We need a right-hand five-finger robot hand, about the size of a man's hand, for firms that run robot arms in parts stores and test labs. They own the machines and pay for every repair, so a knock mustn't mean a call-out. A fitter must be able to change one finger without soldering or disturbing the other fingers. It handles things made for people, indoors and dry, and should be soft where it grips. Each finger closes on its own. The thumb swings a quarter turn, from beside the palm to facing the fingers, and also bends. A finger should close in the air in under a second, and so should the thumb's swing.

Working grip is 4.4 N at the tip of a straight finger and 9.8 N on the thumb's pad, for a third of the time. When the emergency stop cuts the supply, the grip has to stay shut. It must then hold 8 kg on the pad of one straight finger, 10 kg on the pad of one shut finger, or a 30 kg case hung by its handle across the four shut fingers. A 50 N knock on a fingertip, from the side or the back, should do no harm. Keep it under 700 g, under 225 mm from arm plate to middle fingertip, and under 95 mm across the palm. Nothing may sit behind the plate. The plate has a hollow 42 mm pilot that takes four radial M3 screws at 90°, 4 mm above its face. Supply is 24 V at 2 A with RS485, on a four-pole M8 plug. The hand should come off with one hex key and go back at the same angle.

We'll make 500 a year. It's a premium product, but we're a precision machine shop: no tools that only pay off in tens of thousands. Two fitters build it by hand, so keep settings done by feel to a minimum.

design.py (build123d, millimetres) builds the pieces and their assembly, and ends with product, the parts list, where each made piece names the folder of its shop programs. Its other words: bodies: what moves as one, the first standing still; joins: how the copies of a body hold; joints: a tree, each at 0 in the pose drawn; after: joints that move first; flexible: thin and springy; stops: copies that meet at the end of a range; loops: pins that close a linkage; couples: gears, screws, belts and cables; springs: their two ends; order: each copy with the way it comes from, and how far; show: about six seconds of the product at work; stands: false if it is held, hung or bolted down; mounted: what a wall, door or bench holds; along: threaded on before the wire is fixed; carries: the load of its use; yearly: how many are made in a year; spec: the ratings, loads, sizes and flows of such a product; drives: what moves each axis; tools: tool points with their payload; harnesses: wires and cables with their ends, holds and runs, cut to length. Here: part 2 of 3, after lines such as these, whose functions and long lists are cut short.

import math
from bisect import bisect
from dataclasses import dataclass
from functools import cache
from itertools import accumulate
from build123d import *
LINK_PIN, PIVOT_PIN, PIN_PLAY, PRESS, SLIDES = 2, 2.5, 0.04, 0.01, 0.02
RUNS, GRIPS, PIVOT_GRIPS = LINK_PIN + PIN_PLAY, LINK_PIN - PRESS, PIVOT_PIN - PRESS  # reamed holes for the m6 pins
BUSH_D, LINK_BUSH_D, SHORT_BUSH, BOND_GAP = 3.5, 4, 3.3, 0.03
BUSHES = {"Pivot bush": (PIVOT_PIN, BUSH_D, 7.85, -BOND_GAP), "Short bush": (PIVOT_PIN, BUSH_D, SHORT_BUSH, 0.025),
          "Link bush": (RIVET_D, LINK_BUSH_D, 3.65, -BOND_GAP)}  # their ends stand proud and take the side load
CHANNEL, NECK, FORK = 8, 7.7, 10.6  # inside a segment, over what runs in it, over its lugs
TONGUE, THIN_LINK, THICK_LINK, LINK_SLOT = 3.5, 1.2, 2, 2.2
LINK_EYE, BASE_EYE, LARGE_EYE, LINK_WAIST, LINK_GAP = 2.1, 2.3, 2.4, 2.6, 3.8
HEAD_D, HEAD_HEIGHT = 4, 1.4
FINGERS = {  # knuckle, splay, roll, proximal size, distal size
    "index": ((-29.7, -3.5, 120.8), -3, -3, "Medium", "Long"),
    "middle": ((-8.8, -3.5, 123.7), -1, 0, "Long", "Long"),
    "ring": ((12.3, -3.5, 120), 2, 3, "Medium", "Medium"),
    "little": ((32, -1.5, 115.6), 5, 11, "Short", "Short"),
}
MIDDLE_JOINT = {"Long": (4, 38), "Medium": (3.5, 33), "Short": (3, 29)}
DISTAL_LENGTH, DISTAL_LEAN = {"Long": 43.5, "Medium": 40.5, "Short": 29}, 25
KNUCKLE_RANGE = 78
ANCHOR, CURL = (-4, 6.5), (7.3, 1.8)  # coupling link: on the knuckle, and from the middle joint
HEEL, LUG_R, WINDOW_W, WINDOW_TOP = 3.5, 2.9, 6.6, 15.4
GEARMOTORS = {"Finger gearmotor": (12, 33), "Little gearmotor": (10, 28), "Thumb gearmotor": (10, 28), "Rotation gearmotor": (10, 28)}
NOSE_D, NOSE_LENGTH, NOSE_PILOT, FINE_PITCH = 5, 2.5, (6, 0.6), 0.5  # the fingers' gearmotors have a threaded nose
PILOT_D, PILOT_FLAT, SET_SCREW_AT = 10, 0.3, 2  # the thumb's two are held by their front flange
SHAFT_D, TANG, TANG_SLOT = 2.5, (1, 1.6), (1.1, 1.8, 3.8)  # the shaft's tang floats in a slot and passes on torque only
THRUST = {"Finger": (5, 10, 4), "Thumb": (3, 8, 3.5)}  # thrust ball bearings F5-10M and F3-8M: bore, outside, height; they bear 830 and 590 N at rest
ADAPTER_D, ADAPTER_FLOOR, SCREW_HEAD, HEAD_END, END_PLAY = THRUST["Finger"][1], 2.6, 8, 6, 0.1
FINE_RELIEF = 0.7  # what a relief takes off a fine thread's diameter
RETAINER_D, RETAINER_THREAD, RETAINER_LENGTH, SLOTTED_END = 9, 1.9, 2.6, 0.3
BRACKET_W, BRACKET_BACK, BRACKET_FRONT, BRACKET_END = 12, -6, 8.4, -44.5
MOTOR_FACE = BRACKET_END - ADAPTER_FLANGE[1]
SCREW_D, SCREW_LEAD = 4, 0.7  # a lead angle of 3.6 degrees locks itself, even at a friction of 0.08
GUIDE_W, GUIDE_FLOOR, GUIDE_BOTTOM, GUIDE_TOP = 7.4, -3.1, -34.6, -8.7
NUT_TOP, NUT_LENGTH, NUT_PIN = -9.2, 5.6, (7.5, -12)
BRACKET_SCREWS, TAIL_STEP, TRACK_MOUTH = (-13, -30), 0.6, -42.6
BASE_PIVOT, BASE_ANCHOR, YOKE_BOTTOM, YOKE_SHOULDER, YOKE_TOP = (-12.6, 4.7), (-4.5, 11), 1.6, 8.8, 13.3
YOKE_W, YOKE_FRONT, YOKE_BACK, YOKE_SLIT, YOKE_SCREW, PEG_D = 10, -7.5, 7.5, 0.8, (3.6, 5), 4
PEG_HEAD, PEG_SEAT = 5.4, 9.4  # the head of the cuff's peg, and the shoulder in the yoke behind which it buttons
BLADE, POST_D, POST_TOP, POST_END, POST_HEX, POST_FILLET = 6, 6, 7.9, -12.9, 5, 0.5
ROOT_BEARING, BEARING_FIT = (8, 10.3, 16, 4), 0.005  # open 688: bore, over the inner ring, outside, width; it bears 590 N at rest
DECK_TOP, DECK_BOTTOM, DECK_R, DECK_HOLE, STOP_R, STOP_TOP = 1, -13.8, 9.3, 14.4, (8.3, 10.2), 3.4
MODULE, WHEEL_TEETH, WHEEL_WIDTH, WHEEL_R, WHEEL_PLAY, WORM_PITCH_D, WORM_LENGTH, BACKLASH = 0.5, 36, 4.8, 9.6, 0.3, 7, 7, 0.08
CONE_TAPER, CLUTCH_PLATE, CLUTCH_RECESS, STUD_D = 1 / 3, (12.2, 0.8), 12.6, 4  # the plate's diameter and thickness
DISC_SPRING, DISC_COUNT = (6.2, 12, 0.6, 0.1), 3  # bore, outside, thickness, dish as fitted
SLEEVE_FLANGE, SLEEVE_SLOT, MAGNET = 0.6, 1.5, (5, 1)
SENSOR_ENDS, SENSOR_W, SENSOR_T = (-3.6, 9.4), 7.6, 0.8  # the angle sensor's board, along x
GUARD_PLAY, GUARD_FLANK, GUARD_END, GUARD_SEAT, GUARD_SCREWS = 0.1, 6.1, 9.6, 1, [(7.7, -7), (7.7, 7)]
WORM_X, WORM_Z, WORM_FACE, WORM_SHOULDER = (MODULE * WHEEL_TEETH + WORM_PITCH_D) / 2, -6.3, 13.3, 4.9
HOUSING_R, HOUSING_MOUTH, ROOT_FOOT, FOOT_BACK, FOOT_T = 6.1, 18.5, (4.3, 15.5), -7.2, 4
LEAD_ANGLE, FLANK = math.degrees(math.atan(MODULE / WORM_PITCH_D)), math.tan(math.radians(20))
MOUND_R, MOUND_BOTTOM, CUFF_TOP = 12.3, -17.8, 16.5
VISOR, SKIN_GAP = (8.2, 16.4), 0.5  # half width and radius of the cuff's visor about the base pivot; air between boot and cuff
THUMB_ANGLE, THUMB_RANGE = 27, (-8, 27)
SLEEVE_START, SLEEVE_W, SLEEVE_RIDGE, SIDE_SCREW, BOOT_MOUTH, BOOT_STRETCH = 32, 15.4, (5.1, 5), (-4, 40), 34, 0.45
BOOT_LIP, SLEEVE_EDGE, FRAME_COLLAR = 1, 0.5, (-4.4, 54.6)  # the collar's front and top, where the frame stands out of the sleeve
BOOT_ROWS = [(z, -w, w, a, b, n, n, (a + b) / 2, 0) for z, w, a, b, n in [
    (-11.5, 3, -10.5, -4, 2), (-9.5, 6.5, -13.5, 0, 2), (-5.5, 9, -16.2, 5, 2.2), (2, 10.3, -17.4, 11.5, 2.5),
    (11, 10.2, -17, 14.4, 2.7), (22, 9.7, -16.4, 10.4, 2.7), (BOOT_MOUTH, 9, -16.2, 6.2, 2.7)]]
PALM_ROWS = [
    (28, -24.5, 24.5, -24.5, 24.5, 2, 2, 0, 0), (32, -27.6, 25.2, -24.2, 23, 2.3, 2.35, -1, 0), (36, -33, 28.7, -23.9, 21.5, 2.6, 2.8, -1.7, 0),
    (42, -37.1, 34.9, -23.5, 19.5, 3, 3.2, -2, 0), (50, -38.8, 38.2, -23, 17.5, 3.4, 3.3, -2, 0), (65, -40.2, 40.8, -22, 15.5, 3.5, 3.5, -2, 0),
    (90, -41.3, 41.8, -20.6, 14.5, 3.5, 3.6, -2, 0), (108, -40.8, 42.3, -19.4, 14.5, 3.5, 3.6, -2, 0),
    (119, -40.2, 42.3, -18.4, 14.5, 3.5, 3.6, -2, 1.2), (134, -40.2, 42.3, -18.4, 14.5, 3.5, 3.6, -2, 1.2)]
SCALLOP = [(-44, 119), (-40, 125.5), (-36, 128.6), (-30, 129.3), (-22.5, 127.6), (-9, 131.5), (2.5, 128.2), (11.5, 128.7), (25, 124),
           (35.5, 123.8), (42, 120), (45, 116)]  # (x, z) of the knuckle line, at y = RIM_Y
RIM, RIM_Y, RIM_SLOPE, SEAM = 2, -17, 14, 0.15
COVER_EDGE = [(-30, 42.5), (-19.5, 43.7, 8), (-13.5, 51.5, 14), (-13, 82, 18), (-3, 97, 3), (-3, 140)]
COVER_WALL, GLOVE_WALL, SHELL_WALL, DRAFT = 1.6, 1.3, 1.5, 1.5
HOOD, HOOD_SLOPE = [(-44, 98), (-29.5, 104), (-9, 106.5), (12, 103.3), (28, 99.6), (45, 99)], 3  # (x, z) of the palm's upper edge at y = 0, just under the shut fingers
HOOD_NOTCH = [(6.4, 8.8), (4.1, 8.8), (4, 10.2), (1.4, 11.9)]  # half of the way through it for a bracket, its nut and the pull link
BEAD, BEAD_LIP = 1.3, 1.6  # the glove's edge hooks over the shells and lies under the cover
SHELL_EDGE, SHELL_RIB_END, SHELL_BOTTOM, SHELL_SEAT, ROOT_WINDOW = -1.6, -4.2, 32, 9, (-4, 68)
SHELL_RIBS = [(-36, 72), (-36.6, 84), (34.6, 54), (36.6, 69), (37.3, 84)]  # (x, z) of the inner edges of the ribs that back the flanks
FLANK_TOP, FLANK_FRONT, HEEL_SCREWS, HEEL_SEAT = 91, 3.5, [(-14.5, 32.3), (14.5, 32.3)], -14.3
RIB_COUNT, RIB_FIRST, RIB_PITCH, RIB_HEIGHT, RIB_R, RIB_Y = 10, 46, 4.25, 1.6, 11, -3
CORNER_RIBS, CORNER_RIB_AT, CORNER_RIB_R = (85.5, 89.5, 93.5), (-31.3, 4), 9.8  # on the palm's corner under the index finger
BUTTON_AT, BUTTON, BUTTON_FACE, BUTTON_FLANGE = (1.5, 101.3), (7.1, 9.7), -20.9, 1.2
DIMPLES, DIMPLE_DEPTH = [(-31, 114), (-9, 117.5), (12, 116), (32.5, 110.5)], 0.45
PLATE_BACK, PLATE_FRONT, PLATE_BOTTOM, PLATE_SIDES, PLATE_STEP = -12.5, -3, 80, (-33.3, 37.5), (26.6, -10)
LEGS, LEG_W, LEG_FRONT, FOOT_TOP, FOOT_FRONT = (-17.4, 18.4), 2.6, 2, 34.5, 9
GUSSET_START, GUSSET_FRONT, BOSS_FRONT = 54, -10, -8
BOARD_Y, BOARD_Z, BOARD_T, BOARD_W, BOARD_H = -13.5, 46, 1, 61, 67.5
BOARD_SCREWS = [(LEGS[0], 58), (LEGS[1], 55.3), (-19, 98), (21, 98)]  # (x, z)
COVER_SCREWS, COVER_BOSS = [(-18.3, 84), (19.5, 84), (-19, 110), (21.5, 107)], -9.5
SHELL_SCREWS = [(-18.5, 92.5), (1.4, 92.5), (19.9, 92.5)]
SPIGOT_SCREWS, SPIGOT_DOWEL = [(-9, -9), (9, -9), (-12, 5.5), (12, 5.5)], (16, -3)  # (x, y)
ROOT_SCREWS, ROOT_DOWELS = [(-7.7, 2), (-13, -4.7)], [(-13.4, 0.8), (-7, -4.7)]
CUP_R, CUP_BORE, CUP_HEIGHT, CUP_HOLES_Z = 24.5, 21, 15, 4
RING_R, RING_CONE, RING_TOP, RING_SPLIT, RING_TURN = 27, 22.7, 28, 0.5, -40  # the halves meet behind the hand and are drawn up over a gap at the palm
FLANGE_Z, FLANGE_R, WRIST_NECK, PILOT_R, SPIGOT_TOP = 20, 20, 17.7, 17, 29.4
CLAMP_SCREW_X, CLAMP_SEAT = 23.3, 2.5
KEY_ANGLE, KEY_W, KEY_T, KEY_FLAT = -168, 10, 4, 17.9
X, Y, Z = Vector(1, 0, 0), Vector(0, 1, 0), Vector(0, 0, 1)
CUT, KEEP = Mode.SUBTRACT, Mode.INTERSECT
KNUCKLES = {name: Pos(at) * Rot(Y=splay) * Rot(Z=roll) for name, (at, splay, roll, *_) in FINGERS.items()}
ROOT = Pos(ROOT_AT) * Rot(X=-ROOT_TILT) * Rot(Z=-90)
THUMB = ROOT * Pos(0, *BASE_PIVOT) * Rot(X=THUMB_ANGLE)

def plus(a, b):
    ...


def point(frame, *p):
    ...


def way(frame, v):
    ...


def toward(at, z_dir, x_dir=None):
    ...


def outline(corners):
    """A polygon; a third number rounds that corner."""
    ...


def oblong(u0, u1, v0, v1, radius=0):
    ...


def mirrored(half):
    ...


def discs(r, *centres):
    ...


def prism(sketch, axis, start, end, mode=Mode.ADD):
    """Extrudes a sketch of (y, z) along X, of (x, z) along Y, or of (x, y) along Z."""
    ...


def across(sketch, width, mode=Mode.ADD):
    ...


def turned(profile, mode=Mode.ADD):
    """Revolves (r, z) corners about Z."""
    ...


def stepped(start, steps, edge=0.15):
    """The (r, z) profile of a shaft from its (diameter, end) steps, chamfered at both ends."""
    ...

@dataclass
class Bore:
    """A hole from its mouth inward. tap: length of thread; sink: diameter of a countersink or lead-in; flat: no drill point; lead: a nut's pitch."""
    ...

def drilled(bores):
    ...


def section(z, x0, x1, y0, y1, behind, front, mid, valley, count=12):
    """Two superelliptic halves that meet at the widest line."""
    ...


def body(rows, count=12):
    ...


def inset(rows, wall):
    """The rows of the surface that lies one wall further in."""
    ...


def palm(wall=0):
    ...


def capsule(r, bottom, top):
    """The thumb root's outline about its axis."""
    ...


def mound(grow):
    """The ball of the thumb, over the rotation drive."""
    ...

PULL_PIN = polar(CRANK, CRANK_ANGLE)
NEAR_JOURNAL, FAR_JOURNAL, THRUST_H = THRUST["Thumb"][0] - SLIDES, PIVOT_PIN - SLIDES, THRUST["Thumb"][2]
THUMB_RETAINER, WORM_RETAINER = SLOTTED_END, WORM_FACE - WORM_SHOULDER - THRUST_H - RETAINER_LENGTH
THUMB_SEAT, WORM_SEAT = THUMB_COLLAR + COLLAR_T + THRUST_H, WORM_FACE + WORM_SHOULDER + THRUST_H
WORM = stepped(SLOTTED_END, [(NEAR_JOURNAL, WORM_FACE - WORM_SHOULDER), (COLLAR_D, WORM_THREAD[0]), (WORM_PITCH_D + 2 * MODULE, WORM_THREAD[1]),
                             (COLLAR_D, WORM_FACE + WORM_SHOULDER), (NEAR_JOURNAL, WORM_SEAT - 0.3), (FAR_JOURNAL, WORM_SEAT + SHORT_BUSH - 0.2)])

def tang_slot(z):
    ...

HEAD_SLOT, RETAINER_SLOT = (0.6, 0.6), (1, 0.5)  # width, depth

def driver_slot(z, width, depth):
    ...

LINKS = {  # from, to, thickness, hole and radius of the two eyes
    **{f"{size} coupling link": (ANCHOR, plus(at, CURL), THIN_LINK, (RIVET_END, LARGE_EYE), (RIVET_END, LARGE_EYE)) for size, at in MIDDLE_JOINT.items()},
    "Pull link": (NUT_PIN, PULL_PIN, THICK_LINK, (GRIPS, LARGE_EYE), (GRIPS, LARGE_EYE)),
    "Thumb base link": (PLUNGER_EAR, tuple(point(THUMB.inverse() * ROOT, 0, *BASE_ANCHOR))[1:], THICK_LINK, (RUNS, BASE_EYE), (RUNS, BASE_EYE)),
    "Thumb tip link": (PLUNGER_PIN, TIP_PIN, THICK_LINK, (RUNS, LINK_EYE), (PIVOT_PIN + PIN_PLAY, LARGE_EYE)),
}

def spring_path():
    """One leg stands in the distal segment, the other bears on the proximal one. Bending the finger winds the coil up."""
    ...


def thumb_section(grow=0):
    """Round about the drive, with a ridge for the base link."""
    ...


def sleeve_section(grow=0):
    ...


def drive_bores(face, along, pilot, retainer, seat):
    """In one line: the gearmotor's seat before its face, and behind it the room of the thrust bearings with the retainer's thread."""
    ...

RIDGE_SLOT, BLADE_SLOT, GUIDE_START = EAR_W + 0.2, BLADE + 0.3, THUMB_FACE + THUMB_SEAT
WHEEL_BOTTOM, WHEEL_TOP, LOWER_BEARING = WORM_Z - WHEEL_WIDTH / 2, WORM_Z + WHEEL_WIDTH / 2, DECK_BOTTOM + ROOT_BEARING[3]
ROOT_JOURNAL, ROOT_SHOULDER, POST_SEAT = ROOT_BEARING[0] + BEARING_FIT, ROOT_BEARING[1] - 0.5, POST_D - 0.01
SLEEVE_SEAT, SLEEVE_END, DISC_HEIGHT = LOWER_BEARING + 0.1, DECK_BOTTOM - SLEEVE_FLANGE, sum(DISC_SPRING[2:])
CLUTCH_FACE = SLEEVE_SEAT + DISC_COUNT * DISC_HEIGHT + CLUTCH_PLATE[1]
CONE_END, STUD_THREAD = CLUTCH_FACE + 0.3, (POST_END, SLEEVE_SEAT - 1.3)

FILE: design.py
def clutch_cone(z):
    return (ROOT_JOURNAL - CONE_TAPER * (WHEEL_TOP - z)) / 2, z


POST = [*stepped(POST_END, [(STUD_D, STUD_THREAD[1]), (STUD_D - FINE_RELIEF, SLEEVE_SEAT), (POST_D, CONE_END)], 0.3)[:-3], (POST_D / 2, CONE_END), clutch_cone(CONE_END),
        clutch_cone(WHEEL_TOP), *stepped(WHEEL_TOP, [(ROOT_JOURNAL, DECK_TOP), (ROOT_SHOULDER, YOKE_BOTTOM), (POST_SEAT, POST_TOP)], 0.4)[3:]]
POST_NOTCH, NOTCH_PLAY = 2.5, 0.05


def hexagon(flats):
    return outline([polar(flats / math.sqrt(3), 60 * k) for k in range(6)])


def make_thumb_shaft():
    with BuildPart() as part:
        turned([(*corner, POST_FILLET) if corner == (POST_SEAT / 2, YOKE_BOTTOM) else corner for corner in POST])
        prism(discs(4, (0, 0)) - hexagon(POST_HEX - PIN_PLAY), Axis.Z, SLEEVE_SEAT, CONE_END, CUT)
        across(discs(POST_NOTCH / 2, plus(YOKE_SCREW, (-NOTCH_PLAY, 0))), POST_D, CUT)
    return part.part


CLUTCH_SLEEVE = stepped(SLEEVE_END, [(ROOT_SHOULDER, DECK_BOTTOM), (ROOT_JOURNAL, SLEEVE_SEAT)])
MAGNET_SEAT = Bore((0, 0, SLEEVE_END), Z, MAGNET[0] + 0.1, MAGNET[1], flat=True)
CLUTCH_THREAD = Bore((0, 0, SLEEVE_SEAT), -Z, STUD_D, 7.5, tap=6, lead=FINE_PITCH)


def make_clutch_sleeve():
    """A nut on the shaft's stud: it carries the lower bearing, the disc springs and the sensor's magnet."""
    with BuildPart() as part:
        turned(CLUTCH_SLEEVE)
        drilled([CLUTCH_THREAD, MAGNET_SEAT])
        driver_slot(SLEEVE_END, SLEEVE_SLOT, MAGNET_SEAT.depth)
    return part.part


def clutch_plate_outline():
    """Keyed on the shaft's hexagon, so that a slip turns neither springs nor sleeve."""
    return discs(CLUTCH_PLATE[0] / 2, (0, 0)) - hexagon(POST_HEX + 0.15)


def make_clutch_plate():
    with BuildPart() as part:
        extrude(clutch_plate_outline(), CLUTCH_PLATE[1] / 2, both=True)
    return part.part


def make_worm():
    lead, root, tip = math.pi * MODULE, WORM_PITCH_D / 2 - 1.25 * MODULE, WORM_PITCH_D / 2 + 1.1 * MODULE
    half = [lead / 4 + (r - WORM_PITCH_D / 2) * FLANK for r in (root, tip)]
    with BuildPart() as groove:
        sweep(Plane.XZ * outline([(root, -half[0]), (tip, -half[1]), (tip, half[1]), (root, half[0])]), Edge.make_helix(lead, lead, WORM_PITCH_D / 2), is_frenet=True)
    with BuildPart() as part:
        turned(WORM)
        for k in range(-4, 3):
            add(Pos(Z=WORM_FACE + (k + 0.5) * lead) * groove.part, mode=CUT)
        tang_slot(SLOTTED_END)
    return part.part


WHEEL_BORE = [(r, z - WORM_Z) for r, z in (clutch_cone(WHEEL_TOP), clutch_cone(CLUTCH_FACE), (CLUTCH_RECESS / 2, CLUTCH_FACE), (CLUTCH_RECESS / 2, WHEEL_BOTTOM))]
THROAT_R = WORM_PITCH_D / 2 - MODULE
ROOT_SHARE = 0.4  # the wheel's roots curve less than its flanks, and leave the roughing hob its run-out


def throat(z):
    """How far the worm's outside falls away from the wheel, at z from its middle plane."""
    return z ** 2 / (WORM_PITCH_D + 2 * MODULE)


def tooth_space(z):
    pitch_r = MODULE * WHEEL_TEETH / 2
    base_r = pitch_r * math.cos(math.radians(20))
    involute = lambda r: math.degrees(math.tan(a := math.acos(min(base_r / r, 1))) - a)
    half = lambda r: 90 / WHEEL_TEETH + math.degrees((BACKLASH / 2 - throat(z) * FLANK) / pitch_r) - involute(pitch_r) + involute(r)
    middle = 180 / WHEEL_TEETH + math.degrees(z * math.tan(math.radians(LEAD_ANGLE)) / pitch_r)
    radii = (pitch_r - 1.25 * MODULE + ROOT_SHARE * throat(z), pitch_r, WHEEL_R + 0.1)
    with BuildSketch(Plane.XY.offset(z), mode=Mode.PRIVATE) as sketch:
        with BuildLine():
            flanks = [ThreePointArc([polar(r, middle + side * half(r)) for r in radii]) for side in (-1, 1)]
            for end in (0, 1):
                Line([flank @ end for flank in flanks])
        make_face()
    return sketch.sketch


def make_worm_wheel():
    """Throated: rim and flanks curve round the worm and touch it along a line, with 330 MPa at the rated torque."""
    w = WHEEL_WIDTH / 2
    with BuildPart() as part:
        blank = outline([(WHEEL_R, -w), (WHEEL_R, w), *WHEEL_BORE])
        revolve(Plane.XZ * (blank - discs(THROAT_R, (WORM_X, 0))), Axis.Z)
        space = loft([tooth_space(z) for z in (-w - 0.1, 0, w + 0.1)], mode=Mode.PRIVATE)
        with PolarLocations(0, WHEEL_TEETH):
            add(space, mode=CUT)
    return part.part


def in_root(x, y, z):
    return point(ROOT.inverse(), x, y, z)


WHEEL_ROOM, WORM_END, WHEEL_WINDOW = (WHEEL_BOTTOM - WHEEL_PLAY, WHEEL_TOP + WHEEL_PLAY), WORM_FACE - WORM_SEAT - SHORT_BUSH, 5
ROOT_BORES = [
    *drive_bores((WORM_X, WORM_FACE, WORM_Z), -Y, HOUSING_MOUTH - WORM_FACE, WORM_RETAINER, WORM_SEAT),
    Bore((WORM_X, WORM_FACE - WORM_SEAT, WORM_Z), -Y, BUSH_D, SHORT_BUSH + 1, ream=True), Bore((WORM_X, WORM_FACE + SET_SCREW_AT, DECK_TOP), -Z, 2, 4.2, tap=3.4),
    Bore((0, 0, DECK_TOP), -Z, *ROOT_BEARING[2:], ream=True, flat=True), Bore((0, 0, DECK_TOP), -Z, DECK_HOLE, DECK_TOP - DECK_BOTTOM + 0.3, flat=True),
    Bore((0, 0, DECK_BOTTOM), Z, ROOT_BEARING[2], ROOT_BEARING[3] + 0.15, ream=True, flat=True, sink=ROOT_BEARING[2] + 0.6)]
GUARD_BORES = [Bore((*at, DECK_BOTTOM), Z, 2, 4.2, tap=3.6) for at in GUARD_SCREWS]
FOOT_BORES = [*(Bore(in_root(x, y, FOOT_TOP), way(ROOT.inverse(), Z), 2.5, 7, tap=6.2) for x, y in ROOT_SCREWS),
              *(Bore(in_root(x, y, FOOT_TOP), way(ROOT.inverse(), Z), LINK_PIN + PRESS, FOOT_T + 0.8, ream=True, sink=2.6) for x, y in ROOT_DOWELS)]


def housing_section():
    return oblong(WORM_X - HOUSING_R, WORM_X + HOUSING_R, WORM_Z - HOUSING_R, DECK_TOP, 5.5)


def make_thumb_bracket():
    side = lambda y, z: (in_root(0, y, z).X, in_root(0, y, z).Z)
    with BuildPart() as part:
        # The worm's housing, with a boss for its far bush, and the foot under it
        prism(housing_section(), Axis.Y, WORM_END, HOUSING_MOUTH)
        prism(housing_section() - discs(3, (WORM_X, WORM_Z)), Axis.Y, WORM_END, -DECK_R, CUT)
        prism(outline([side(FOOT_FRONT, FOOT_TOP), side(FOOT_BACK, FOOT_TOP), side(FOOT_BACK, FOOT_TOP + FOOT_T), (*side(2, FOOT_TOP + FOOT_T), 1.6),
                       (WORM_X + HOUSING_R, WORM_Z), (WORM_X, WORM_Z)]), Axis.Y, *ROOT_FOOT)
        # Two decks for the shaft's bearings, and the stop that the yoke meets at both ends of its turn
        prism(discs(DECK_R, (0, 0)), Axis.Z, DECK_BOTTOM, DECK_TOP)
        prism(outline([(0, DECK_BOTTOM), (DECK_R + 0.5, DECK_BOTTOM), (WORM_X + 2, WORM_Z - HOUSING_R + 0.3), (WORM_X, DECK_TOP), (0, DECK_TOP)]), Axis.Y, -DECK_R, DECK_R)
        prism((discs(STOP_R[1], (0, 0)) - discs(STOP_R[0], (0, 0))) & oblong(YOKE_W / 2, 15, -15, -YOKE_W / 2), Axis.Z, DECK_TOP, STOP_TOP)
        prism(discs(WHEEL_R + WHEEL_PLAY, (0, 0)) + oblong(-12, WHEEL_WINDOW, -12, 12), Axis.Z, *WHEEL_ROOM, CUT)
        drilled(ROOT_BORES + GUARD_BORES + FOOT_BORES)
    return part.part


GUARD_BOTTOM, GUARD_DROP = MOUND_BOTTOM + GLOVE_WALL, SLEEVE_FLANGE + 0.1


def horseshoe(r, half):
    """A round room about the root's axis, open toward the worm."""
    return discs(r, (0, 0)) + oblong(0, 20, -half, half)


def make_wheel_guard():
    """Lies on both decks, shuts in the wheel with its grease, and backs the ball of the thumb. It slides on below its place, and its screws draw it up."""
    deck, seat, (start, _), half = DECK_R + GUARD_PLAY, DECK_BOTTOM - GUARD_SEAT, SENSOR_ENDS, SENSOR_W / 2 + GUARD_PLAY
    with BuildPart() as part:
        add(mound(-GLOVE_WALL))
        side = outline([(-15, -20), (GUARD_END, -20), (GUARD_END, DECK_BOTTOM), (GUARD_FLANK, DECK_BOTTOM), (GUARD_FLANK, DECK_TOP), (-15, DECK_TOP)])
        prism(side, Axis.Y, 1 - MOUND_R, MOUND_R - 1, KEEP)
        prism(oblong(4, GUARD_END, -deck - 0.4, deck + 0.4, 1), Axis.Z, seat, DECK_BOTTOM)
        prism(horseshoe(deck, deck), Axis.Z, DECK_BOTTOM, DECK_TOP, CUT)
        prism(horseshoe(WHEEL_R + WHEEL_PLAY + GUARD_PLAY, WHEEL_R + GUARD_PLAY / 2), Axis.Z, WHEEL_ROOM[0] - GUARD_PLAY, WHEEL_ROOM[1] + GUARD_DROP, CUT)
        # In the floor: room for the sleeve's flange, a window for the sensor, the pocket of its board, and the screws' seats
        prism(discs(ROOT_BEARING[1] / 2 + 0.5, (0, 0)), Axis.Z, seat, DECK_BOTTOM, CUT)
        prism(discs(ROOT_BEARING[2] / 2, (0, 0)), Axis.Z, DECK_BOTTOM - 0.3, DECK_BOTTOM, CUT)
        prism(oblong(start + 1, GUARD_FLANK - 1, 1.2 - half, half - 1.2, 0.5), Axis.Z, GUARD_BOTTOM, DECK_BOTTOM, CUT)
        prism(oblong(start - GUARD_PLAY, GUARD_END, -half, half), Axis.Z, -20, GUARD_BOTTOM + SENSOR_T, CUT)
        for x, y in GUARD_SCREWS:
            prism(oblong(x - 2.3, 15, y - math.copysign(2.3, y), math.copysign(15, y), 2.2), Axis.Z, -20, seat, CUT)
        prism(discs(1.1, *GUARD_SCREWS), Axis.Z, seat, DECK_BOTTOM, CUT)
        prism(oblong(0, 15, -15, 15), Axis.Z, -20, GUARD_BOTTOM, CUT)
    return part.part


SENSOR_OUTLINE = [(x, side * SENSOR_W / 2) for side in (-1, 1) for x in SENSOR_ENDS[::-side]]


def make_sensor_board():
    with BuildPart() as part:
        extrude(outline(SENSOR_OUTLINE), SENSOR_T, dir=Z)
    return part.part


CUFF_FRONT, CUFF_WINDOW = -8, 9


def cuff_form(grow):
    """A dome about the axis of rotation, and a visor about the base pivot, over which the boot's rim swings."""
    with BuildSketch() as visor:
        Ellipse(VISOR[0] + grow, VISOR[1] + grow)
        split(bisect_by=Plane.XZ)
    with BuildPart() as part:
        revolve(Pos(0, *BASE_PIVOT) * visor.sketch, Axis((0, *BASE_PIVOT), X))
        turned(capsule(MOUND_R + grow, -8, CUFF_TOP + grow))
    return part.part


def cuff_room():
    """The hollow of the cuff, less the peg that buttons into the yoke."""
    neck, tip = PEG_D / 2 + 0.1, POST_TOP + 0.2
    with BuildPart() as part:
        add(cuff_form(-GLOVE_WALL))
        turned([(0, tip), (neck - 0.3, tip), (PEG_HEAD / 2, PEG_SEAT - 0.4), (PEG_HEAD / 2, PEG_SEAT), (neck, PEG_SEAT), (neck, 25), (0, 25)], CUT)
        across(oblong(CUFF_FRONT, BASE_ANCHOR[0] + BASE_EYE + SKIN_GAP, POST_TOP, YOKE_TOP), LINK_SLOT + 2 * SKIN_GAP)  # clears the base link's eye
    return part.part


def cuff_outside():
    with BuildPart() as part:
        add(cuff_form(0))
        across(oblong(CUFF_FRONT, 15, DECK_TOP + 0.4, 25), 30, KEEP)
        prism(oblong(-1.5, 1.5, -12, -4, 1), Axis.Z, 0, 25, CUT)  # way of the base link
        prism(outline([(0, 0), polar(20, 25), polar(20, 95)]), Axis.Z, 0, CUFF_WINDOW, CUT)  # way of the thumb's lead
    return part.part


def make_thumb_cuff():
    with BuildPart() as part:
        add(cuff_outside())
        add(cuff_room(), mode=CUT)
    return part.part


def boot_room():
    rows = [(-10.2, -2.5, 2.5, -10, -4.5, 2, 2, -7.2, 0), (-8.5, -5.6, 5.6, -12.6, -0.9, 2, 2, -6.8, 0), *inset(BOOT_ROWS[2:], GLOVE_WALL)]
    with BuildPart() as part:
        add(body(rows))
        split(bisect_by=Plane.XY.offset(SLEEVE_START - 1.2), keep=Keep.BOTTOM)
        prism(thumb_section(-BOOT_STRETCH) + oblong(-RIDGE_SLOT / 2, RIDGE_SLOT / 2, 0, SLEEVE_RIDGE[1] - BOOT_STRETCH), Axis.Z, SLEEVE_START - 2, SLEEVE_START)
        prism(sleeve_section(-BOOT_STRETCH), Axis.Z, SLEEVE_START, BOOT_MOUTH + 15)
    return part.part


def boot_outside():
    with BuildPart() as part:
        add(body(BOOT_ROWS))
        fillet(part.faces().sort_by(Axis.Z)[-1].edges(), BOOT_LIP)
        for flexion in THUMB_RANGE:  # the rim clears the ball of the thumb and the cuff from wide open to shut
            add(Rot(X=flexion) * THUMB.inverse() * ROOT * mound(SKIN_GAP), mode=CUT)
        add(THUMB.inverse() * prism(outline([(-39, 6), (-30, 14), (-18, 19), (-18, 0)]), Axis.Z, 25, 62, Mode.PRIVATE), mode=CUT)  # clears the heel of the hand
    return part.part


def make_thumb_boot():
    with BuildPart() as part:
        add(boot_outside())
        add(boot_room(), mode=CUT)
    return part.part


# ======== Palm pieces

RIM_WAY = Vector(0, *polar(1, -RIM_SLOPE))


def under_line(line, y, fall):
    """All that lies below a curve of (x, z) at that y, which falls toward the palm."""
    with BuildSketch(Plane.XZ.offset(-y), mode=Mode.PRIVATE) as sketch:
        with BuildLine():
            top = Spline(line)
            Polyline(top @ 1, (line[-1][0], 0), (line[0][0], 0), top @ 0)
        make_face()
    return Solid.extrude(Pos(fall * -40) * sketch.sketch.face(), fall * 80)


def under_scallop(drop):
    return under_line([(x, z - drop) for x, z in SCALLOP], RIM_Y, RIM_WAY)


def finger_pocket(name):
    """The room in the frame for a proximal segment's base: its outline and floor."""
    (x, y, z), splay, roll, *_ = FINGERS[name]
    return Pos(x + 0.06 * splay, y) * Rot(Z=roll) * oblong(-8.4, 8.4, -9.4, 20, 4.5), z - HEEL - 3


SEAT_DEPTH = 2.45  # from a bracket's back to the heads of its screws
FRAME_BORES = [
    *(Bore((x, y, SPIGOT_TOP), Z, 3, 7, tap=6.2) for x, y in SPIGOT_SCREWS), Bore((*SPIGOT_DOWEL, SPIGOT_TOP), Z, RUNS, 6, ream=True, sink=2.6),
    *(Bore((x, y, SPIGOT_TOP), Z, d, depth, flat=True) for x, y in ROOT_SCREWS for d, depth in ((4.8, 2.7), (2.7, 6))),
    *(Bore((x, y, SPIGOT_TOP), Z, GRIPS, 6, ream=True) for x, y in ROOT_DOWELS),
    *(Bore((x, BOARD_Y, z), Y, 2, 4.4, tap=3.7) for x, z in BOARD_SCREWS),
    *(Bore((x, PLATE_BACK, z), Y, d, depth, flat=True) for x, z in COVER_SCREWS for d, depth in ((4.8, COVER_BOSS - PLATE_BACK), (2.4, 10))),
    *(Bore((x, PLATE_FRONT, z), -Y, 2, 6, tap=4.8) for x, z in SHELL_SCREWS), *(Bore((x, PLATE_BACK, z), Y, 2, 4.7, tap=4) for x, z in HEEL_SCREWS)]
SEAT_BORES = [Bore(point(f, 0, BRACKET_BACK - SEAT_DEPTH - 0.8, z), way(f, Y), 2.7, 4.2, sink=7.2) for f in KNUCKLES.values() for z in BRACKET_SCREWS]


def frame_blank():
    w, ledge = LEG_W / 2, finger_pocket("little")[1]
    with BuildPart() as part:
        # Plate and scalloped rim, flush with the back of the hand
        prism(Face(section(0, *PALM_ROWS[-1][1:], 26)) & oblong(-50, 50, -30, PLATE_FRONT), Axis.Z, 105, 140)
        add(under_scallop(RIM), mode=CUT)
        prism(outline([(0, PLATE_BOTTOM), (PLATE_SIDES[1] - 2.2, PLATE_BOTTOM), (PLATE_SIDES[1], ledge), (0, ledge)]), Axis.Y, PLATE_STEP[1], PLATE_FRONT)
        prism(oblong(PLATE_SIDES[0], PLATE_STEP[0], PLATE_BOTTOM, 139), Axis.Y, PLATE_BACK, PLATE_FRONT)
        add(under_scallop(0), mode=KEEP)
        # Two legs between the motors, on their feet
        for side, x in zip((-1, 1), LEGS):
            prism(oblong(x - w, x + w, FOOT_TOP, PLATE_BOTTOM), Axis.Y, PLATE_BACK, LEG_FRONT)
            prism(Pos(x, 0) * mirrored([(3, GUSSET_START, 1.5), (3, 74, 6), (8, PLATE_BOTTOM)]), Axis.Y, PLATE_BACK, GUSSET_FRONT)
            prism(oblong(side * 4.5, x + side * w, PLATE_BACK, FOOT_FRONT), Axis.Z, SPIGOT_TOP, FOOT_TOP)
        prism(discs(2.4, *BOARD_SCREWS), Axis.Y, BOARD_Y, BOSS_FRONT)
        # A seat and a pocket for each finger
        for name, frame in KNUCKLES.items():
            add(frame * across(oblong(BRACKET_BACK, 10, -48, 0), BRACKET_W + 0.1, Mode.PRIVATE), mode=CUT)
            pocket, floor = finger_pocket(name)
            prism(pocket, Axis.Z, floor, 140, CUT)
    return part.part


def make_palm_frame():
    with BuildPart() as part:
        add(frame_blank())
        drilled(FRAME_BORES + SEAT_BORES)
    return part.part


def cover_side(grow=0):
    """The cover's share of the palm's surface, seen from the side."""
    return outline([(c[0] + grow, c[1] - grow, *c[2:]) for c in COVER_EDGE] + [(-45, 140), (-45, 41)])


def boss_region():
    """The cover's two lower bosses stand out beyond its edge, down to their seats in the frame."""
    with BuildPart() as part:
        prism(discs(3, *COVER_SCREWS[:2]), Axis.Y, BOARD_Y, PLATE_FRONT)
    return part.part


def cover_region():
    with BuildPart() as part:
        across(cover_side(), 120)
        add(boss_region())
        add(under_scallop(RIM + SEAM), mode=KEEP)
    return part.part


def oval(y0, grow0, y1, grow1, mode=Mode.ADD):
    """A tapered oval round the button, between two depths."""
    x, z = BUTTON_AT
    ends = [Face(Wire(Edge.make_ellipse(BUTTON[1] + grow, BUTTON[0] + grow, Plane((x, y, z), x_dir=Z, z_dir=Y)))) for y, grow in ((y0, grow0), (y1, grow1))]
    return loft(ends, ruled=True, mode=mode)


def peg(x, z, y0, d0, y1, mode=Mode.ADD, draft=DRAFT):
    """A round boss or cored hole along y that widens from y0 to y1."""
    length = abs(y1 - y0)
    add(Solid.make_cone(d0 / 2, d0 / 2 + length * math.tan(math.radians(draft)), length, Plane((x, y0, z), z_dir=Y * (y1 - y0))), mode=mode)


BOARD_FACE = BOARD_Y - BOARD_T

def cover_outside():
    with BuildPart() as part:
        add(palm())
        oval(-17.4, 5.8, BUTTON_FACE + 0.2, 1)
        for x, z in DIMPLES:
            at, normal = min(palm().find_intersection_points(Axis((x, 0, z), -Y)), key=lambda hit: hit[0].Y)
            dent = turned([(0, -8), (4, -8, 3.9), (4, 8, 3.9), (0, 8)], Mode.PRIVATE)
            add(toward(at + normal * (4 - DIMPLE_DEPTH), Z - normal * normal.Z, normal) * dent, mode=CUT)
        oval(BOARD_FACE - BUTTON_FLANGE, 0.1, -23, 0.3, CUT)
    return part.part


def cover_room():
    with BuildPart() as part:
        add(palm(COVER_WALL))
        oval(BOARD_FACE - BUTTON_FLANGE, 1.2, -20, 1.4, CUT)
        for x, z in COVER_SCREWS:
            peg(x, z, COVER_BOSS, 4.3, -21, CUT, 1)
            wall = min(hit.Y for hit, _ in palm(COVER_WALL).find_intersection_points(Axis((x, 0, z), -Y)))
            peg(x, z, round(wall + 0.3, 1), 1.75, COVER_BOSS + 1, draft=0.7)  # cored to the wall, so that the face doesn't sink
    return part.part


def make_back_cover():
    with BuildPart() as part:
        add(cover_outside())
        add(cover_region(), mode=KEEP)
        add(cover_room(), mode=CUT)
    return part.part


SWITCH_HEIGHT, SWITCH_GAP = 1.9, 0.3  # C&K KMR2, 3 N


def button_room():
    with BuildPart() as part:
        oval(BOARD_FACE, -1.1, BUTTON_FACE + 1.4, -1.3)
        peg(*BUTTON_AT, BOARD_FACE - SWITCH_HEIGHT - SWITCH_GAP, 2.6, BUTTON_FACE, CUT)
    return part.part


def button_outside():
    with BuildPart() as part:
        with BuildSketch(Plane.XZ.offset(-BOARD_FACE)):
            with Locations(BUTTON_AT):
                Ellipse(*BUTTON)
        extrude(amount=BOARD_FACE - BUTTON_FACE)
        fillet(part.edges().sort_by(Axis.Y)[0], 0.5)
        oval(BOARD_FACE, 1.2, BOARD_FACE - BUTTON_FLANGE, 1.1)
    return part.part


def make_button():
    with BuildPart() as part:
        add(button_outside())
        add(button_room(), mode=CUT)
    return part.part


SHELL_DEPTH = GLOVE_WALL + SHELL_WALL


def under_hood(drop=0):
    return under_line([(x, z - drop) for x, z in HOOD], 0, Vector(0, *polar(1, -HOOD_SLOPE)))


def shell_region():
    """The palm shell's share of the palm: the front, less the thumb root and the fingers' notches."""
    x, z = ROOT_WINDOW
    with BuildPart() as part:
        across(outline([(40, SHELL_BOTTOM - 1), (SHELL_EDGE, SHELL_BOTTOM), (SHELL_EDGE, 115), (40, 115)]), 120)
        window = lambda y, grow: Plane.XZ.offset(-y) * outline([(-70, 20), (x + grow, 20), (x + grow, z - 5 + grow), (x - 5 + grow, z + grow), (-70, z + grow)])
        loft([window(-3, 0.6), window(41, -1.4)], ruled=True, mode=CUT)
        for name, frame in KNUCKLES.items():
            lean, (half, _) = 25 * math.tan(math.radians(FINGERS[name][2])), HOOD_NOTCH[0]
            notch = outline([(half + 0.4 - min(lean, 0), -16), *HOOD_NOTCH, *((-u, v) for u, v in HOOD_NOTCH[::-1]), (-half - 0.4 - max(lean, 0), -16)])
            add((frame * prism(notch, Axis.Z, -24, 0, Mode.PRIVATE)) & palm(SHELL_DEPTH + 0.1), mode=CUT)
    return part.part


def shell_outside():
    with BuildPart() as part:
        add(palm(GLOVE_WALL))
        add(under_hood(), mode=KEEP)
        for x, z in SHELL_SCREWS:
            peg(x, z, SHELL_SEAT, 4.3, 20, CUT)
            peg(x, z, PLATE_FRONT, 2.2, SHELL_SEAT + 1, CUT, 0.6)
        for x, z in COVER_SCREWS[:2]:  # the cover comes off with the shell in place
            peg(x, z, SHELL_SEAT, 5, 20, CUT)
    return part.part


def shell_room():
    with BuildPart() as part:
        add(palm(SHELL_DEPTH))
        add(under_hood(SHELL_WALL), mode=KEEP)
        add(Pos(Z=70) * Box(120, 80, 130, mode=Mode.PRIVATE) - shell_region())
        for x, z in SHELL_SCREWS:
            peg(x, z, SHELL_SEAT - 1.4, 6.5, 15, CUT)
            peg(x, z, PLATE_FRONT, 4.4, SHELL_SEAT, CUT, 1)
        for x, z in SHELL_RIBS:
            out = math.copysign(1, x)
            wall = out * max(out * p.X for p, _ in palm(SHELL_DEPTH).find_intersection_points(Axis((0, SHELL_RIB_END, z - 0.6), X)))
            rib = outline([(x + 0.1 * out, SHELL_RIB_END), (wall - 0.1 * out, SHELL_RIB_END), (wall - 0.05 * out, SHELL_EDGE), (wall + 0.8 * out, SHELL_EDGE),
                           (wall + 0.8 * out, 12), (x - 0.3 * out, 12)])
            taper = outline([(SHELL_RIB_END - 1, z - 0.5), (13, z - 0.7), (13, z + 0.7), (SHELL_RIB_END - 1, z + 0.5)])
            add(prism(rib, Axis.Z, z - 1, z + 1, Mode.PRIVATE) & across(taper, 120, Mode.PRIVATE), mode=CUT)
    return part.part


def make_palm_shell():
    with BuildPart() as part:
        add(shell_outside())
        add(shell_room(), mode=CUT)
    return part.part


def make_heel_shell():
    """Closes the heel and both flanks between the palm shell and the cover."""
    with BuildPart() as region:
        across(oblong(-40, SHELL_EDGE - 0.2, SPIGOT_TOP + 0.2, FLANK_TOP) - cover_side(BEAD), 120)
        prism(oblong(SHELL_EDGE - 1, FLANK_FRONT, SPIGOT_TOP + 0.2, ROOT_WINDOW[1]), Axis.X, -60, 0)
    with BuildPart() as room:
        add(palm(SHELL_DEPTH))
        prism(discs(3.3, *HEEL_SCREWS), Axis.Y, -30, PLATE_BACK, CUT)
        prism(oblong(LEGS[0] - LEG_W / 2 - 0.3, LEGS[1] + LEG_W / 2 + 0.3, PLATE_BACK, FOOT_FRONT), Axis.Z, SPIGOT_TOP, FOOT_TOP)
    with BuildPart() as part:
        add(palm(GLOVE_WALL))
        add(region.part, mode=KEEP)
        add(room.part, mode=CUT)
        drilled(Bore((x, y, z), -Y, d, 12, flat=True) for x, z in HEEL_SCREWS for y, d in ((PLATE_BACK, 2.4), (HEEL_SEAT, 4.4)))
    return part.part


def glove_rib(x, y, z, r):
    add(Pos(x, y, z) * turned([(0, -1.3), (r, -1.3, 1), (r, 1.3, 1), (0, 1.3)], Mode.PRIVATE))


def glove_outside():
    with BuildPart() as rebate:
        across(cover_side(SEAM), 120)
        add(palm(COVER_WALL), mode=CUT)
        across(cover_side(-BEAD_LIP), 120)
    with BuildPart() as part:
        add(palm())
        for k in range(RIB_COUNT):
            z = RIB_FIRST + k * RIB_PITCH
            edge = max(p.X for p, _ in palm().find_intersection_points(Axis((0, RIB_Y, z), X)))
            glove_rib(edge + RIB_HEIGHT - RIB_R, RIB_Y, z, RIB_R)
        for z in CORNER_RIBS:
            glove_rib(*CORNER_RIB_AT, z, CORNER_RIB_R)
        split(bisect_by=Plane.XY.offset(RING_TOP + 0.05))
        add(ROOT * mound(0))
        add(ROOT * turned([(0, DECK_TOP), (MOUND_R + 0.4, DECK_TOP), *capsule(MOUND_R + 0.4, 0, CUFF_TOP + 0.4)[2:]], Mode.PRIVATE), mode=CUT)
        turned([(0, RING_BOTTOM), *((r, z + 0.05) for r, z in RING_OUTSIDE), (0, RING_TOP + 0.05)], CUT)
        add(under_hood(), mode=KEEP)
        add(rebate.part, mode=CUT)
    return part.part


def glove_room():
    with BuildPart() as bead:
        across(cover_side(BEAD), 120)
        add(palm(SHELL_DEPTH), mode=CUT)
    with BuildPart() as part:
        add(palm(GLOVE_WALL))
        add(bead.part, mode=CUT)
        add(ROOT * mound(-GLOVE_WALL))
        split(bisect_by=Plane.XY.offset(SPIGOT_TOP))
        add(ROOT * turned(capsule(MOUND_R - GLOVE_WALL, GUARD_BOTTOM, DECK_TOP), Mode.PRIVATE))
        prism(discs(FLANGE_R - 0.4, (0, 0)), Axis.Z, RING_TOP - 2, SPIGOT_TOP + 1)  # the collar is stretched onto the spigot
        for x, z in SHELL_SCREWS:  # studs that plug the shell's screw holes and hold the glove's upper edge
            peg(x, z, SHELL_SEAT + 1.9, 4.8, 15, CUT)
    return part.part


def make_glove():
    with BuildPart() as part:
        add(glove_outside())
        add(glove_room(), mode=CUT)
    return part.part


BOARD_OUTLINE = [(side * x, y) for side in (1, -1) for x, y in [(BOARD_W / 2 - 3, 0), (BOARD_W / 2, 5), (BOARD_W / 2, 56), (19, 56), (12, BOARD_H)][::side]]
BOARD_HOLES = [(x, z - BOARD_Z, 2.2) for x, z in BOARD_SCREWS] + [(x, z - BOARD_Z, 5.2) for x, z in COVER_SCREWS[:2]]
SOCKETS = {"index": ("J2", -21.7, 3.4), "middle": ("J3", -11.7, 3.4), "ring": ("J4", 11.7, 3.4), "little": ("J5", 21.7, 3.4),
           "thumb": ("J6", -25.4, 19), "rotation": ("J7", 23.9, 19)}  # JST SH, six poles; J7 has three more for the angle sensor


def make_board():
    with BuildPart() as part:
        extrude(outline(BOARD_OUTLINE), BOARD_T, dir=Z)
        for x, y, d in BOARD_HOLES:
            prism(discs(d / 2, (x, y)), Axis.Z, 0, BOARD_T, CUT)
    return part.part


# ======== Wrist pieces

def cone(r, side):
    """A point on the 20 degree flank by which the ring draws cup (-1) and spigot (1) together."""
    return r, FLANGE_Z + side * (2.4 + (FLANGE_R - r) * math.tan(math.radians(20)))


def key_flat():
    prism(Rot(Z=KEY_ANGLE) * oblong(KEY_FLAT, 25, -15, 15), Axis.Z, FLANGE_Z - 4, FLANGE_Z + 4, CUT)


CUP_OUTSIDE = [(CUP_R - 0.4, 0), (CUP_R, 0.4), (CUP_R, CUP_HEIGHT), (WRIST_NECK, CUP_HEIGHT), cone(WRIST_NECK, -1), cone(FLANGE_R, -1), (FLANGE_R, FLANGE_Z)]
CUP_INSIDE = [(PILOT_R + 0.3, FLANGE_Z), (PILOT_R, FLANGE_Z - 0.3), (PILOT_R, FLANGE_Z - 1.2), (15, FLANGE_Z - 1.2), (15, CUP_HEIGHT - 2.5),
              (CUP_BORE, CUP_HEIGHT - 2.5), (CUP_BORE, 0.5), (CUP_BORE + 0.5, 0)]
CUP_BORES = [Bore((*polar(CUP_R, a), CUP_HOLES_Z), -Vector(polar(1, a)), 3, 5, tap=4.2) for a in range(45, 360, 90)]  # 4 x M3 to the arm's adapter


def make_wrist_cup():
    with BuildPart() as part:
        turned(CUP_OUTSIDE + CUP_INSIDE)
        key_flat()
        drilled(CUP_BORES)
    return part.part


SPIGOT_BOTTOM, SOCKET_FLOOR, SOCKET_ROOM, SPIGOT_SEAT = FLANGE_Z - 1, FLANGE_Z + 2, 8.5, 24
SPIGOT_OUTSIDE = [(PILOT_R - 0.33, SPIGOT_BOTTOM), (PILOT_R - 0.03, SPIGOT_BOTTOM + 0.3), (PILOT_R - 0.03, FLANGE_Z), (FLANGE_R, FLANGE_Z), cone(FLANGE_R, 1),
                  cone(WRIST_NECK, 1), (WRIST_NECK, 26), (FLANGE_R, 26), (FLANGE_R, SPIGOT_TOP - 0.3), (FLANGE_R - 0.3, SPIGOT_TOP)]
SPIGOT_BORES = [Bore((0, 0, SPIGOT_BOTTOM), Z, 8.1, 4), Bore((*SPIGOT_DOWEL, SPIGOT_TOP), -Z, GRIPS, 3.2, ream=True),
                *(Bore((x, y, SPIGOT_BOTTOM), Z, d, depth, flat=True) for x, y in SPIGOT_SCREWS for d, depth in ((6, SPIGOT_SEAT - SPIGOT_BOTTOM), (3.4, 11)))]


def make_wrist_spigot():
    with BuildPart() as part:
        turned([(0, SPIGOT_BOTTOM), *SPIGOT_OUTSIDE, (SOCKET_ROOM, SPIGOT_TOP), (SOCKET_ROOM, SOCKET_FLOOR), (0, SOCKET_FLOOR)])
        key_flat()
        drilled(SPIGOT_BORES)
    return part.part


RING_LIP, RING_GROOVE, RING_BOTTOM = WRIST_NECK + 0.4, FLANGE_R + 0.4, CUP_HEIGHT + 0.15
RING_OUTSIDE = [(RING_R, RING_BOTTOM), (RING_R, RING_CONE), (PALM_ROWS[0][2], RING_TOP)]
RING_INSIDE = [(RING_GROOVE, RING_TOP), (RING_GROOVE, 25.6), (RING_LIP, 25.6), cone(RING_LIP, 1), cone(RING_GROOVE, 1), cone(RING_GROOVE, -1), cone(RING_LIP, -1), (RING_LIP, RING_BOTTOM)]
RING_BORES = [Bore((CLAMP_SCREW_X, -19, FLANGE_Z), Y, 4.8, 19 - CLAMP_SEAT, flat=True), Bore((CLAMP_SCREW_X, 0, FLANGE_Z), -Y, 2.7, 3),
              Bore((-CLAMP_SCREW_X, 0, FLANGE_Z), -Y, 2.5, 7.2, tap=6.4),
              Bore((CLAMP_SCREW_X + 1.5, -12, FLANGE_Z), Y, 3, 5.4, flat=True)]  # blunts the recess's feather edge


def make_clamp_half(window):
    with BuildPart() as part:
        turned(RING_OUTSIDE + RING_INSIDE)
        split(bisect_by=Plane.XZ)
        drilled(RING_BORES)
        if window:
            slot = oblong(-KEY_W / 2 - 0.9, KEY_W / 2 + 0.9, FLANGE_Z - KEY_T / 2 - 0.1, FLANGE_Z + KEY_T / 2 + 0.1, 1.1)
            add(Rot(Z=KEY_ANGLE - RING_TURN) * prism(slot, Axis.X, RING_LIP, RING_R + 1, Mode.PRIVATE), mode=CUT)
        else:
            prism(oblong(0, RING_R, -RING_SPLIT, 0), Axis.Z, RING_BOTTOM, RING_TOP, CUT)
    return part.part


def key_outline():
    """Its foot lies on the flats of cup and spigot and clocks them; its ears keep it in the ring."""
    ears = mirrored([(6.9, KEY_FLAT), (6.9, KEY_FLAT + 1.2), (KEY_W / 2, KEY_FLAT + 1.75), (KEY_W / 2, 30)])
    return ears & discs(RING_R + 1.2, (0, 0))


def make_wrist_key():
    with BuildPart() as part:
        extrude(key_outline(), KEY_T / 2, both=True)
    return part.part


# ======== Bought parts

def make_screw(kind, d, length):
    head, high = {"cap": ({2: 3.8, 2.5: 4.5, 3: 5.5}.get(d), d), "pan": (min(2 * d, 4.2), 0.8 * d), "slotted": (HEAD_D, HEAD_HEIGHT),
                  "sunk": (2.24 * d, 0), "cross sunk": (1.9 * d, 0), "set": (d, 0)}[kind]
    r = d / 2
    with BuildPart() as part:
        top = [(r, 0), (head / 2, 0), (head / 2, high, 0.2 if kind == "cap" else 0.7)] if high else [(r, r - head / 2), (head / 2, 0)] if head > d else [(r, 0)]
        turned([(0, -length), (0.76 * r, -length), (r, 0.12 * d - length), *top, (0, high)])
        if kind == "slotted":
            driver_slot(high, *HEAD_SLOT)
        elif kind in ("pan", "cross sunk"):
            prism(oblong(-r, r, -0.22, 0.22) + oblong(-0.22, 0.22, -r, r), Axis.Z, high - 0.7, high, CUT)
        else:
            prism(hexagon({"cap": 0.8, "sunk": 0.6, "set": 0.45}[kind] * d), Axis.Z, high - 0.44 * d, high, CUT)
    return part.part


def make_dowel(d, length):
    with BuildPart() as part:
        turned(stepped(0, [(d, length)], d / 10))
    return part.part


def make_bearing_ring(inner):
    """The inner ring with its row of balls, or the outer ring with the groove in which they run."""
    bore, shoulder, seat, width = ROOT_BEARING
    pitch, ball = (bore + seat) / 4, 0.3 * width
    with BuildPart() as part:
        if inner:
            revolve(Plane.XZ * (oblong(bore / 2, shoulder / 2, 0, width) + discs(ball, (pitch, width / 2))), Axis.Z)
        else:
            revolve(Plane.XZ * (oblong(2 * pitch - shoulder / 2, seat / 2, 0, width) - discs(ball + PRESS, (pitch, width / 2))), Axis.Z)
    return part.part


def make_thrust_race(size, turning):
    """The shaft washer with the ball cage, whose back is z = 0, or the housing washer."""
    bore, outside, height = THRUST[size]
    r, rim, washer = bore / 2, outside / 2, 0.3 * height
    with BuildPart() as part:
        if turning:
            turned([(r, 0), (rim - 0.1, 0), (rim - 0.1, washer), (rim - 0.4, washer), (rim - 0.4, height - washer), (r + 0.3, height - washer), (r + 0.3, washer), (r, washer)])
        else:
            turned([(r + 0.1, height - washer), (rim, height - washer), (rim, height), (r + 0.1, height)])
    return part.part


def has_nose(kind):
    return kind in ("Finger gearmotor", "Little gearmotor")


def make_gearmotor(kind):
    """Planetary reducer, coreless motor and encoder cap."""
    d, length = GEARMOTORS[kind]
    nose = [(NOSE_PILOT[0] - PRESS, NOSE_PILOT[1]), (NOSE_D, NOSE_LENGTH)] if has_nose(kind) else []
    with BuildPart() as part:
        turned(stepped(-length, [(d - 0.1, 2.6 - length), (d - 0.2, -8.5), (d - SLIDES, 0), *nose]))
        prism(discs(SHAFT_D / 2 + 0.02, (0, 0)), Axis.Z, -3, 3, CUT)
        if not nose:
            across(oblong(d / 2 - PILOT_FLAT, d, -SET_SCREW_AT - 1.2, -SET_SCREW_AT + 1.2), d, CUT)
    return part.part


def make_motor_shaft(kind):
    start = ADAPTER_FLOOR + END_PLAY if has_nose(kind) else SLOTTED_END
    with BuildPart() as part:
        turned(stepped(-3, [(SHAFT_D, start + TANG[1])], 0.2))
        for side in (-1, 1):
            across(oblong(side * TANG[0] / 2, side * SHAFT_D, start - 0.2, start + TANG[1]), SHAFT_D, CUT)
    return part.part


def make_disc_spring():
    """Its rim bears on z = 0."""
    bore, outside, thickness, dish = DISC_SPRING
    with BuildPart() as part:
        turned([(outside / 2, 0), (outside / 2, thickness), (bore / 2, dish + thickness), (bore / 2, dish)])
    return part.part


def make_magnet():
    with BuildPart() as part:
        prism(discs(MAGNET[0] / 2, (0, 0)), Axis.Z, 0, MAGNET[1])
    return part.part


def make_connector():
    """M8 panel plug, A-coded, to IEC 61076-2-104; its flange lies under z = 0."""
    with BuildPart() as part:
        turned(stepped(-11, [(8, 7)], 0.4))
        prism(hexagon(10), Axis.Z, -3, 0)
        prism(discs(2.9, (0, 0)) - discs(0.5, (-1.7, -0.5), (1.7, -0.5), (-1.1, 1.4), (1.1, 1.4)), Axis.Z, -11, -4, CUT)
    return part.part


def make_connector_nut():
    with BuildPart() as part:
        prism(hexagon(10) - discs(4, (0, 0)), Axis.Z, 0, 2)
    return part.part


# ======== Where each copy sits, and in which order

COPIES, JOINS, JOINTS, LOOPS, COUPLES, SPRINGS, DRIVES, STOPS, TOOLS, MOTORS = {}, [], [], [], [], [], [], [], [], {}


def fit(piece, on, place=Location()):
    name = f"{piece}-{len(places(piece)) + 1}"
    COPIES[name] = (piece, on, place)
    return name


def places(piece):
    return [place for kind, _, place in COPIES.values() if kind == piece]


def copies(piece, shape):
    return [place * shape for place in places(piece)]


def put(names, direction=None, travel=30, frame=Location()):
    step = {"put": [names] if isinstance(names, str) else names}
    return step if direction is None else step | {"from": way(frame, direction), "travel": travel}


def group(name, steps, direction, travel, frame=Location()):
    return [{"group": name, "steps": steps}, put("@" + name, direction, travel, frame)]


def sideways(frame, x, at, side=1):
    return frame * toward((x, *at), X * side, Y + Z)


def hinge(name, on, moves, frame, at, travel=None):
    JOINTS.append({"name": name, "type": "hinge", "on": on, "moves": moves, "at": point(frame, 0, *at), "axis": way(frame, -X)} | ({"range": travel} if travel else {}))


def loop(first, second, frame, at):
    LOOPS.append({"between": [first, second], "at": point(frame, 0, *at), "axis": way(frame, X)})


def fit_link(name, on, frame, x=0):
    start, end = LINKS[name][:2]
    return fit(name, on, frame * toward((x, *start), X, Vector(0, *end) - Vector(0, *start)))


def fit_dowel(piece, frame, at, *holders):
    name = fit(piece, COPIES[holders[0]][1], sideways(frame, -DOWELS[piece][1] / 2, at))
    JOINS.extend([name, holder, "press"] for holder in holders)
    return put(name, X, 20, frame)


def fit_bush(piece, place, holder, travel=20):
    """place: the bush's middle, z the way it goes in."""
    name = fit(piece, COPIES[holder][1], place)
    JOINS.append([name, holder, "press" if BUSHES[piece][3] > 0 else "glue"])
    return put(name, -Z, travel, place)


def fit_joint_pin(on, frame, at):
    return [put(fit("Joint pin", on, sideways(frame, FORK / 2, at)), X, 20, frame), put(fit("Pin screw", on, sideways(frame, -FORK / 2, at, -1)), -X, 10, frame)]


def fit_thrust(size, place, housing, shaft):
    return [fit(f"{size} thrust bearing shaft race", COPIES[shaft][1], place), fit(f"{size} thrust bearing housing race", COPIES[housing][1], place)]


def fit_motor(name, kind, face, housing, shaft):
    fixed, turning = COPIES[housing][1], COPIES[shaft][1]
    motor = [fit(kind, fixed, face), fit(kind + " shaft", turning, face)]
    MOTORS[name] = (motor, face)
    JOINTS.append({"name": turning, "type": "hinge", "on": fixed, "moves": turning, "at": point(face, 0, 0, RETAINER_LENGTH), "axis": way(face, Z)})
    return motor


def fit_set_screw(housing, face):
    place = face * toward((0, PILOT_D / 2 - PILOT_FLAT + SCREWS["Motor set screw"][2], -SET_SCREW_AT), Y)
    return put(fit("Motor set screw", COPIES[housing][1], place), Z, 12, place)


def thumb_drive(name, kind, face, housing, shaft, near, far):
    """A shaft with a thrust bearing on each shoulder. The retainer, run home and backed off a fifth of a turn, sets their end play; the gearmotor slides in after it, and doesn't touch it."""
    bearings = [put(fit_thrust("Thumb", face * toward((0, 0, z), out), housing, shaft), out, 20, face) for z, out in ((near, -Z), (far, Z))]
    retainer = fit("Bearing retainer", COPIES[housing][1], face * Pos(Z=near - THRUST_H - RETAINER_LENGTH))
    return [*group(COPIES[shaft][1], [put(shaft), *bearings], -Z, 55, face), put(retainer, -Z, 40, face),
            put(fit_motor(name, kind, face, housing, shaft), -Z, 45, face), fit_set_screw(housing, face)]


def pad_point(name):
    *_, near, far = FINGERS[name]
    return point(KNUCKLES[name], 0, *plus(MIDDLE_JOINT[near], polar(DISTAL_LENGTH[far] - 6, 60)))


def finger(name):
    frame, (*_, near, far) = KNUCKLES[name], FINGERS[name]
    middle, face = MIDDLE_JOINT[near], frame * Pos(Z=MOTOR_FACE)
    base, tip, slider, pull, coupler, rotor = (f"{name} {part}" for part in ("proximal", "distal", "slider", "pull link", "coupler", "screw"))
    bracket, nut, screw = fit("Knuckle bracket", "hand", frame), fit("Slider nut", slider, frame), fit("Lead screw", rotor, face)
    proximal, link = fit(f"{near} proximal segment", base, frame), fit_link("Pull link", pull, frame)
    distal, pad, spring = (fit(piece, tip, frame * Pos(0, *middle)) for piece in (f"{far} distal segment", f"{far} finger pad", "Finger spring"))
    plates = [fit_link(f"{near} coupling link", coupler, frame, side * (LINK_GAP + THIN_LINK) / 2) for side in (-1, 1)]
    eyes = [sideways(frame, 0, at, -1) for at in (ANCHOR, plus(middle, CURL))]
    rivets = [fit("Link rivet", coupler, eye) for eye in eyes]
    motor = fit_motor(name, "Little gearmotor" if name == "little" else "Finger gearmotor", face, bracket, screw)
    JOINS.extend([[pad, distal, "overmould"], *([rivet, plate, "stake"] for rivet in rivets for plate in plates)])
    hinge(f"{name} knuckle", "hand", base, frame, (0, 0), [0, KNUCKLE_RANGE])
    hinge(f"{name} middle joint", base, tip, frame, middle)
    JOINTS.append({"name": slider, "type": "slide", "on": "hand", "moves": slider, "at": point(frame, 0, 0, NUT_PIN[1]), "axis": way(frame, Z), "range": [-18.1, 0.3]})
    hinge(pull, slider, pull, frame, NUT_PIN)
    hinge(coupler, "hand", coupler, frame, ANCHOR)
    loop(pull, base, frame, PULL_PIN)  # the spring holds this pin at the end of a slot, along which a blow can fold the finger
    loop(coupler, tip, frame, plus(middle, CURL))
    COUPLES.append({"follows": rotor, "drive": slider, "ratio": -360 / SCREW_LEAD, "between": [screw, nut]})
    STOPS.append({"joint": f"{name} knuckle", "at": 0, "between": [proximal, bracket]})
    upper, _, lower = spring_path()
    SPRINGS.append({"copy": spring, "from": [tip, point(COPIES[spring][2], upper @ 0)], "to": [base, point(COPIES[spring][2], lower @ 1)]})
    steps = [
        put(bracket), fit_bush("Pivot bush", sideways(frame, 0, (0, 0), -1), bracket), fit_bush("Link bush", eyes[0], bracket),
        fit_bush("Short bush", frame * Pos(Z=GUIDE_TOP + SHORT_BUSH / 2), bracket, 45),
        {"group": slider, "steps": [put(nut), put(link, Y, 15, frame), fit_dowel("Link pin", frame, NUT_PIN, link)]},
        put("@" + slider) | {"path": [way(frame, Z * (GUIDE_BOTTOM + 0.1 + NUT_LENGTH - NUT_TOP)), way(frame, Y * 20)]},
        *group(rotor, [put(screw), put(fit_thrust("Finger", face * Pos(Z=HEAD_END), bracket, screw), Z, 40, face)], -Z, 45, face),
        *group(f"{name} motor", [put(motor), put(fit("Motor adapter", "hand", face), Z, 10, face)], -Z, 15, face),
        {"group": tip, "steps": [put(distal), put(pad, Y, 20, frame), fit_bush("Link bush", eyes[1], distal),
                                 *group(f"{name} spring", [put(spring), put(fit("Spring arbor", tip, sideways(frame, 0, middle)), X, 10, frame)], upper % 0, 20, frame),
                                 fit_bush("Pivot bush", sideways(frame, 0, middle, -1), distal)]},
        *group(coupler, [put(plates[0]), put(rivets, X, 10, frame)], -X, 15, frame), put("@" + tip, X, 20, frame), put(plates[1], X, 10, frame),
        put(proximal, -Y, 30, frame), fit_dowel("Knuckle pin", frame, (0, 0), proximal), *fit_joint_pin(base, frame, middle), fit_dowel("Pull pin", frame, PULL_PIN, link)]
    # 2.7 mN m (4.4 at the current limit) x 12 x 0.85, a screw of efficiency 0.26 and a guide of 0.88 pull 56 N (92); the little finger's 1.7 (2.5) x 16 pull 47 N (70).
    # The nut's arm is 10.6 mm straight, for which the torques are given, 14.5 half shut and 9.8 shut. At the limit a straight tip presses with 8 N and a bent one with 12.5.
    # Rated torques hold for a third of the time, and speeds are those without load: the 17.9 mm stroke takes 0.87 s free and 1.09 s at the rated pull.
    DRIVES.append({"joint": f"{name} knuckle", "by": motor, "speed": 89} | ({"rated": 0.49, "peak": 0.73} if name == "little" else {"rated": 0.59, "peak": 0.97}))
    TOOLS.append({"on": pad, "at": pad_point(name), "payload_kg": 0.45})
    screws = [fit("Bracket screw", "hand", frame * toward((0, BRACKET_BACK - SEAT_DEPTH, z), -Y)) for z in BRACKET_SCREWS]
    return [*group(f"{name} finger", steps, Y, 40, frame), put(screws, -Y, 15, frame)]
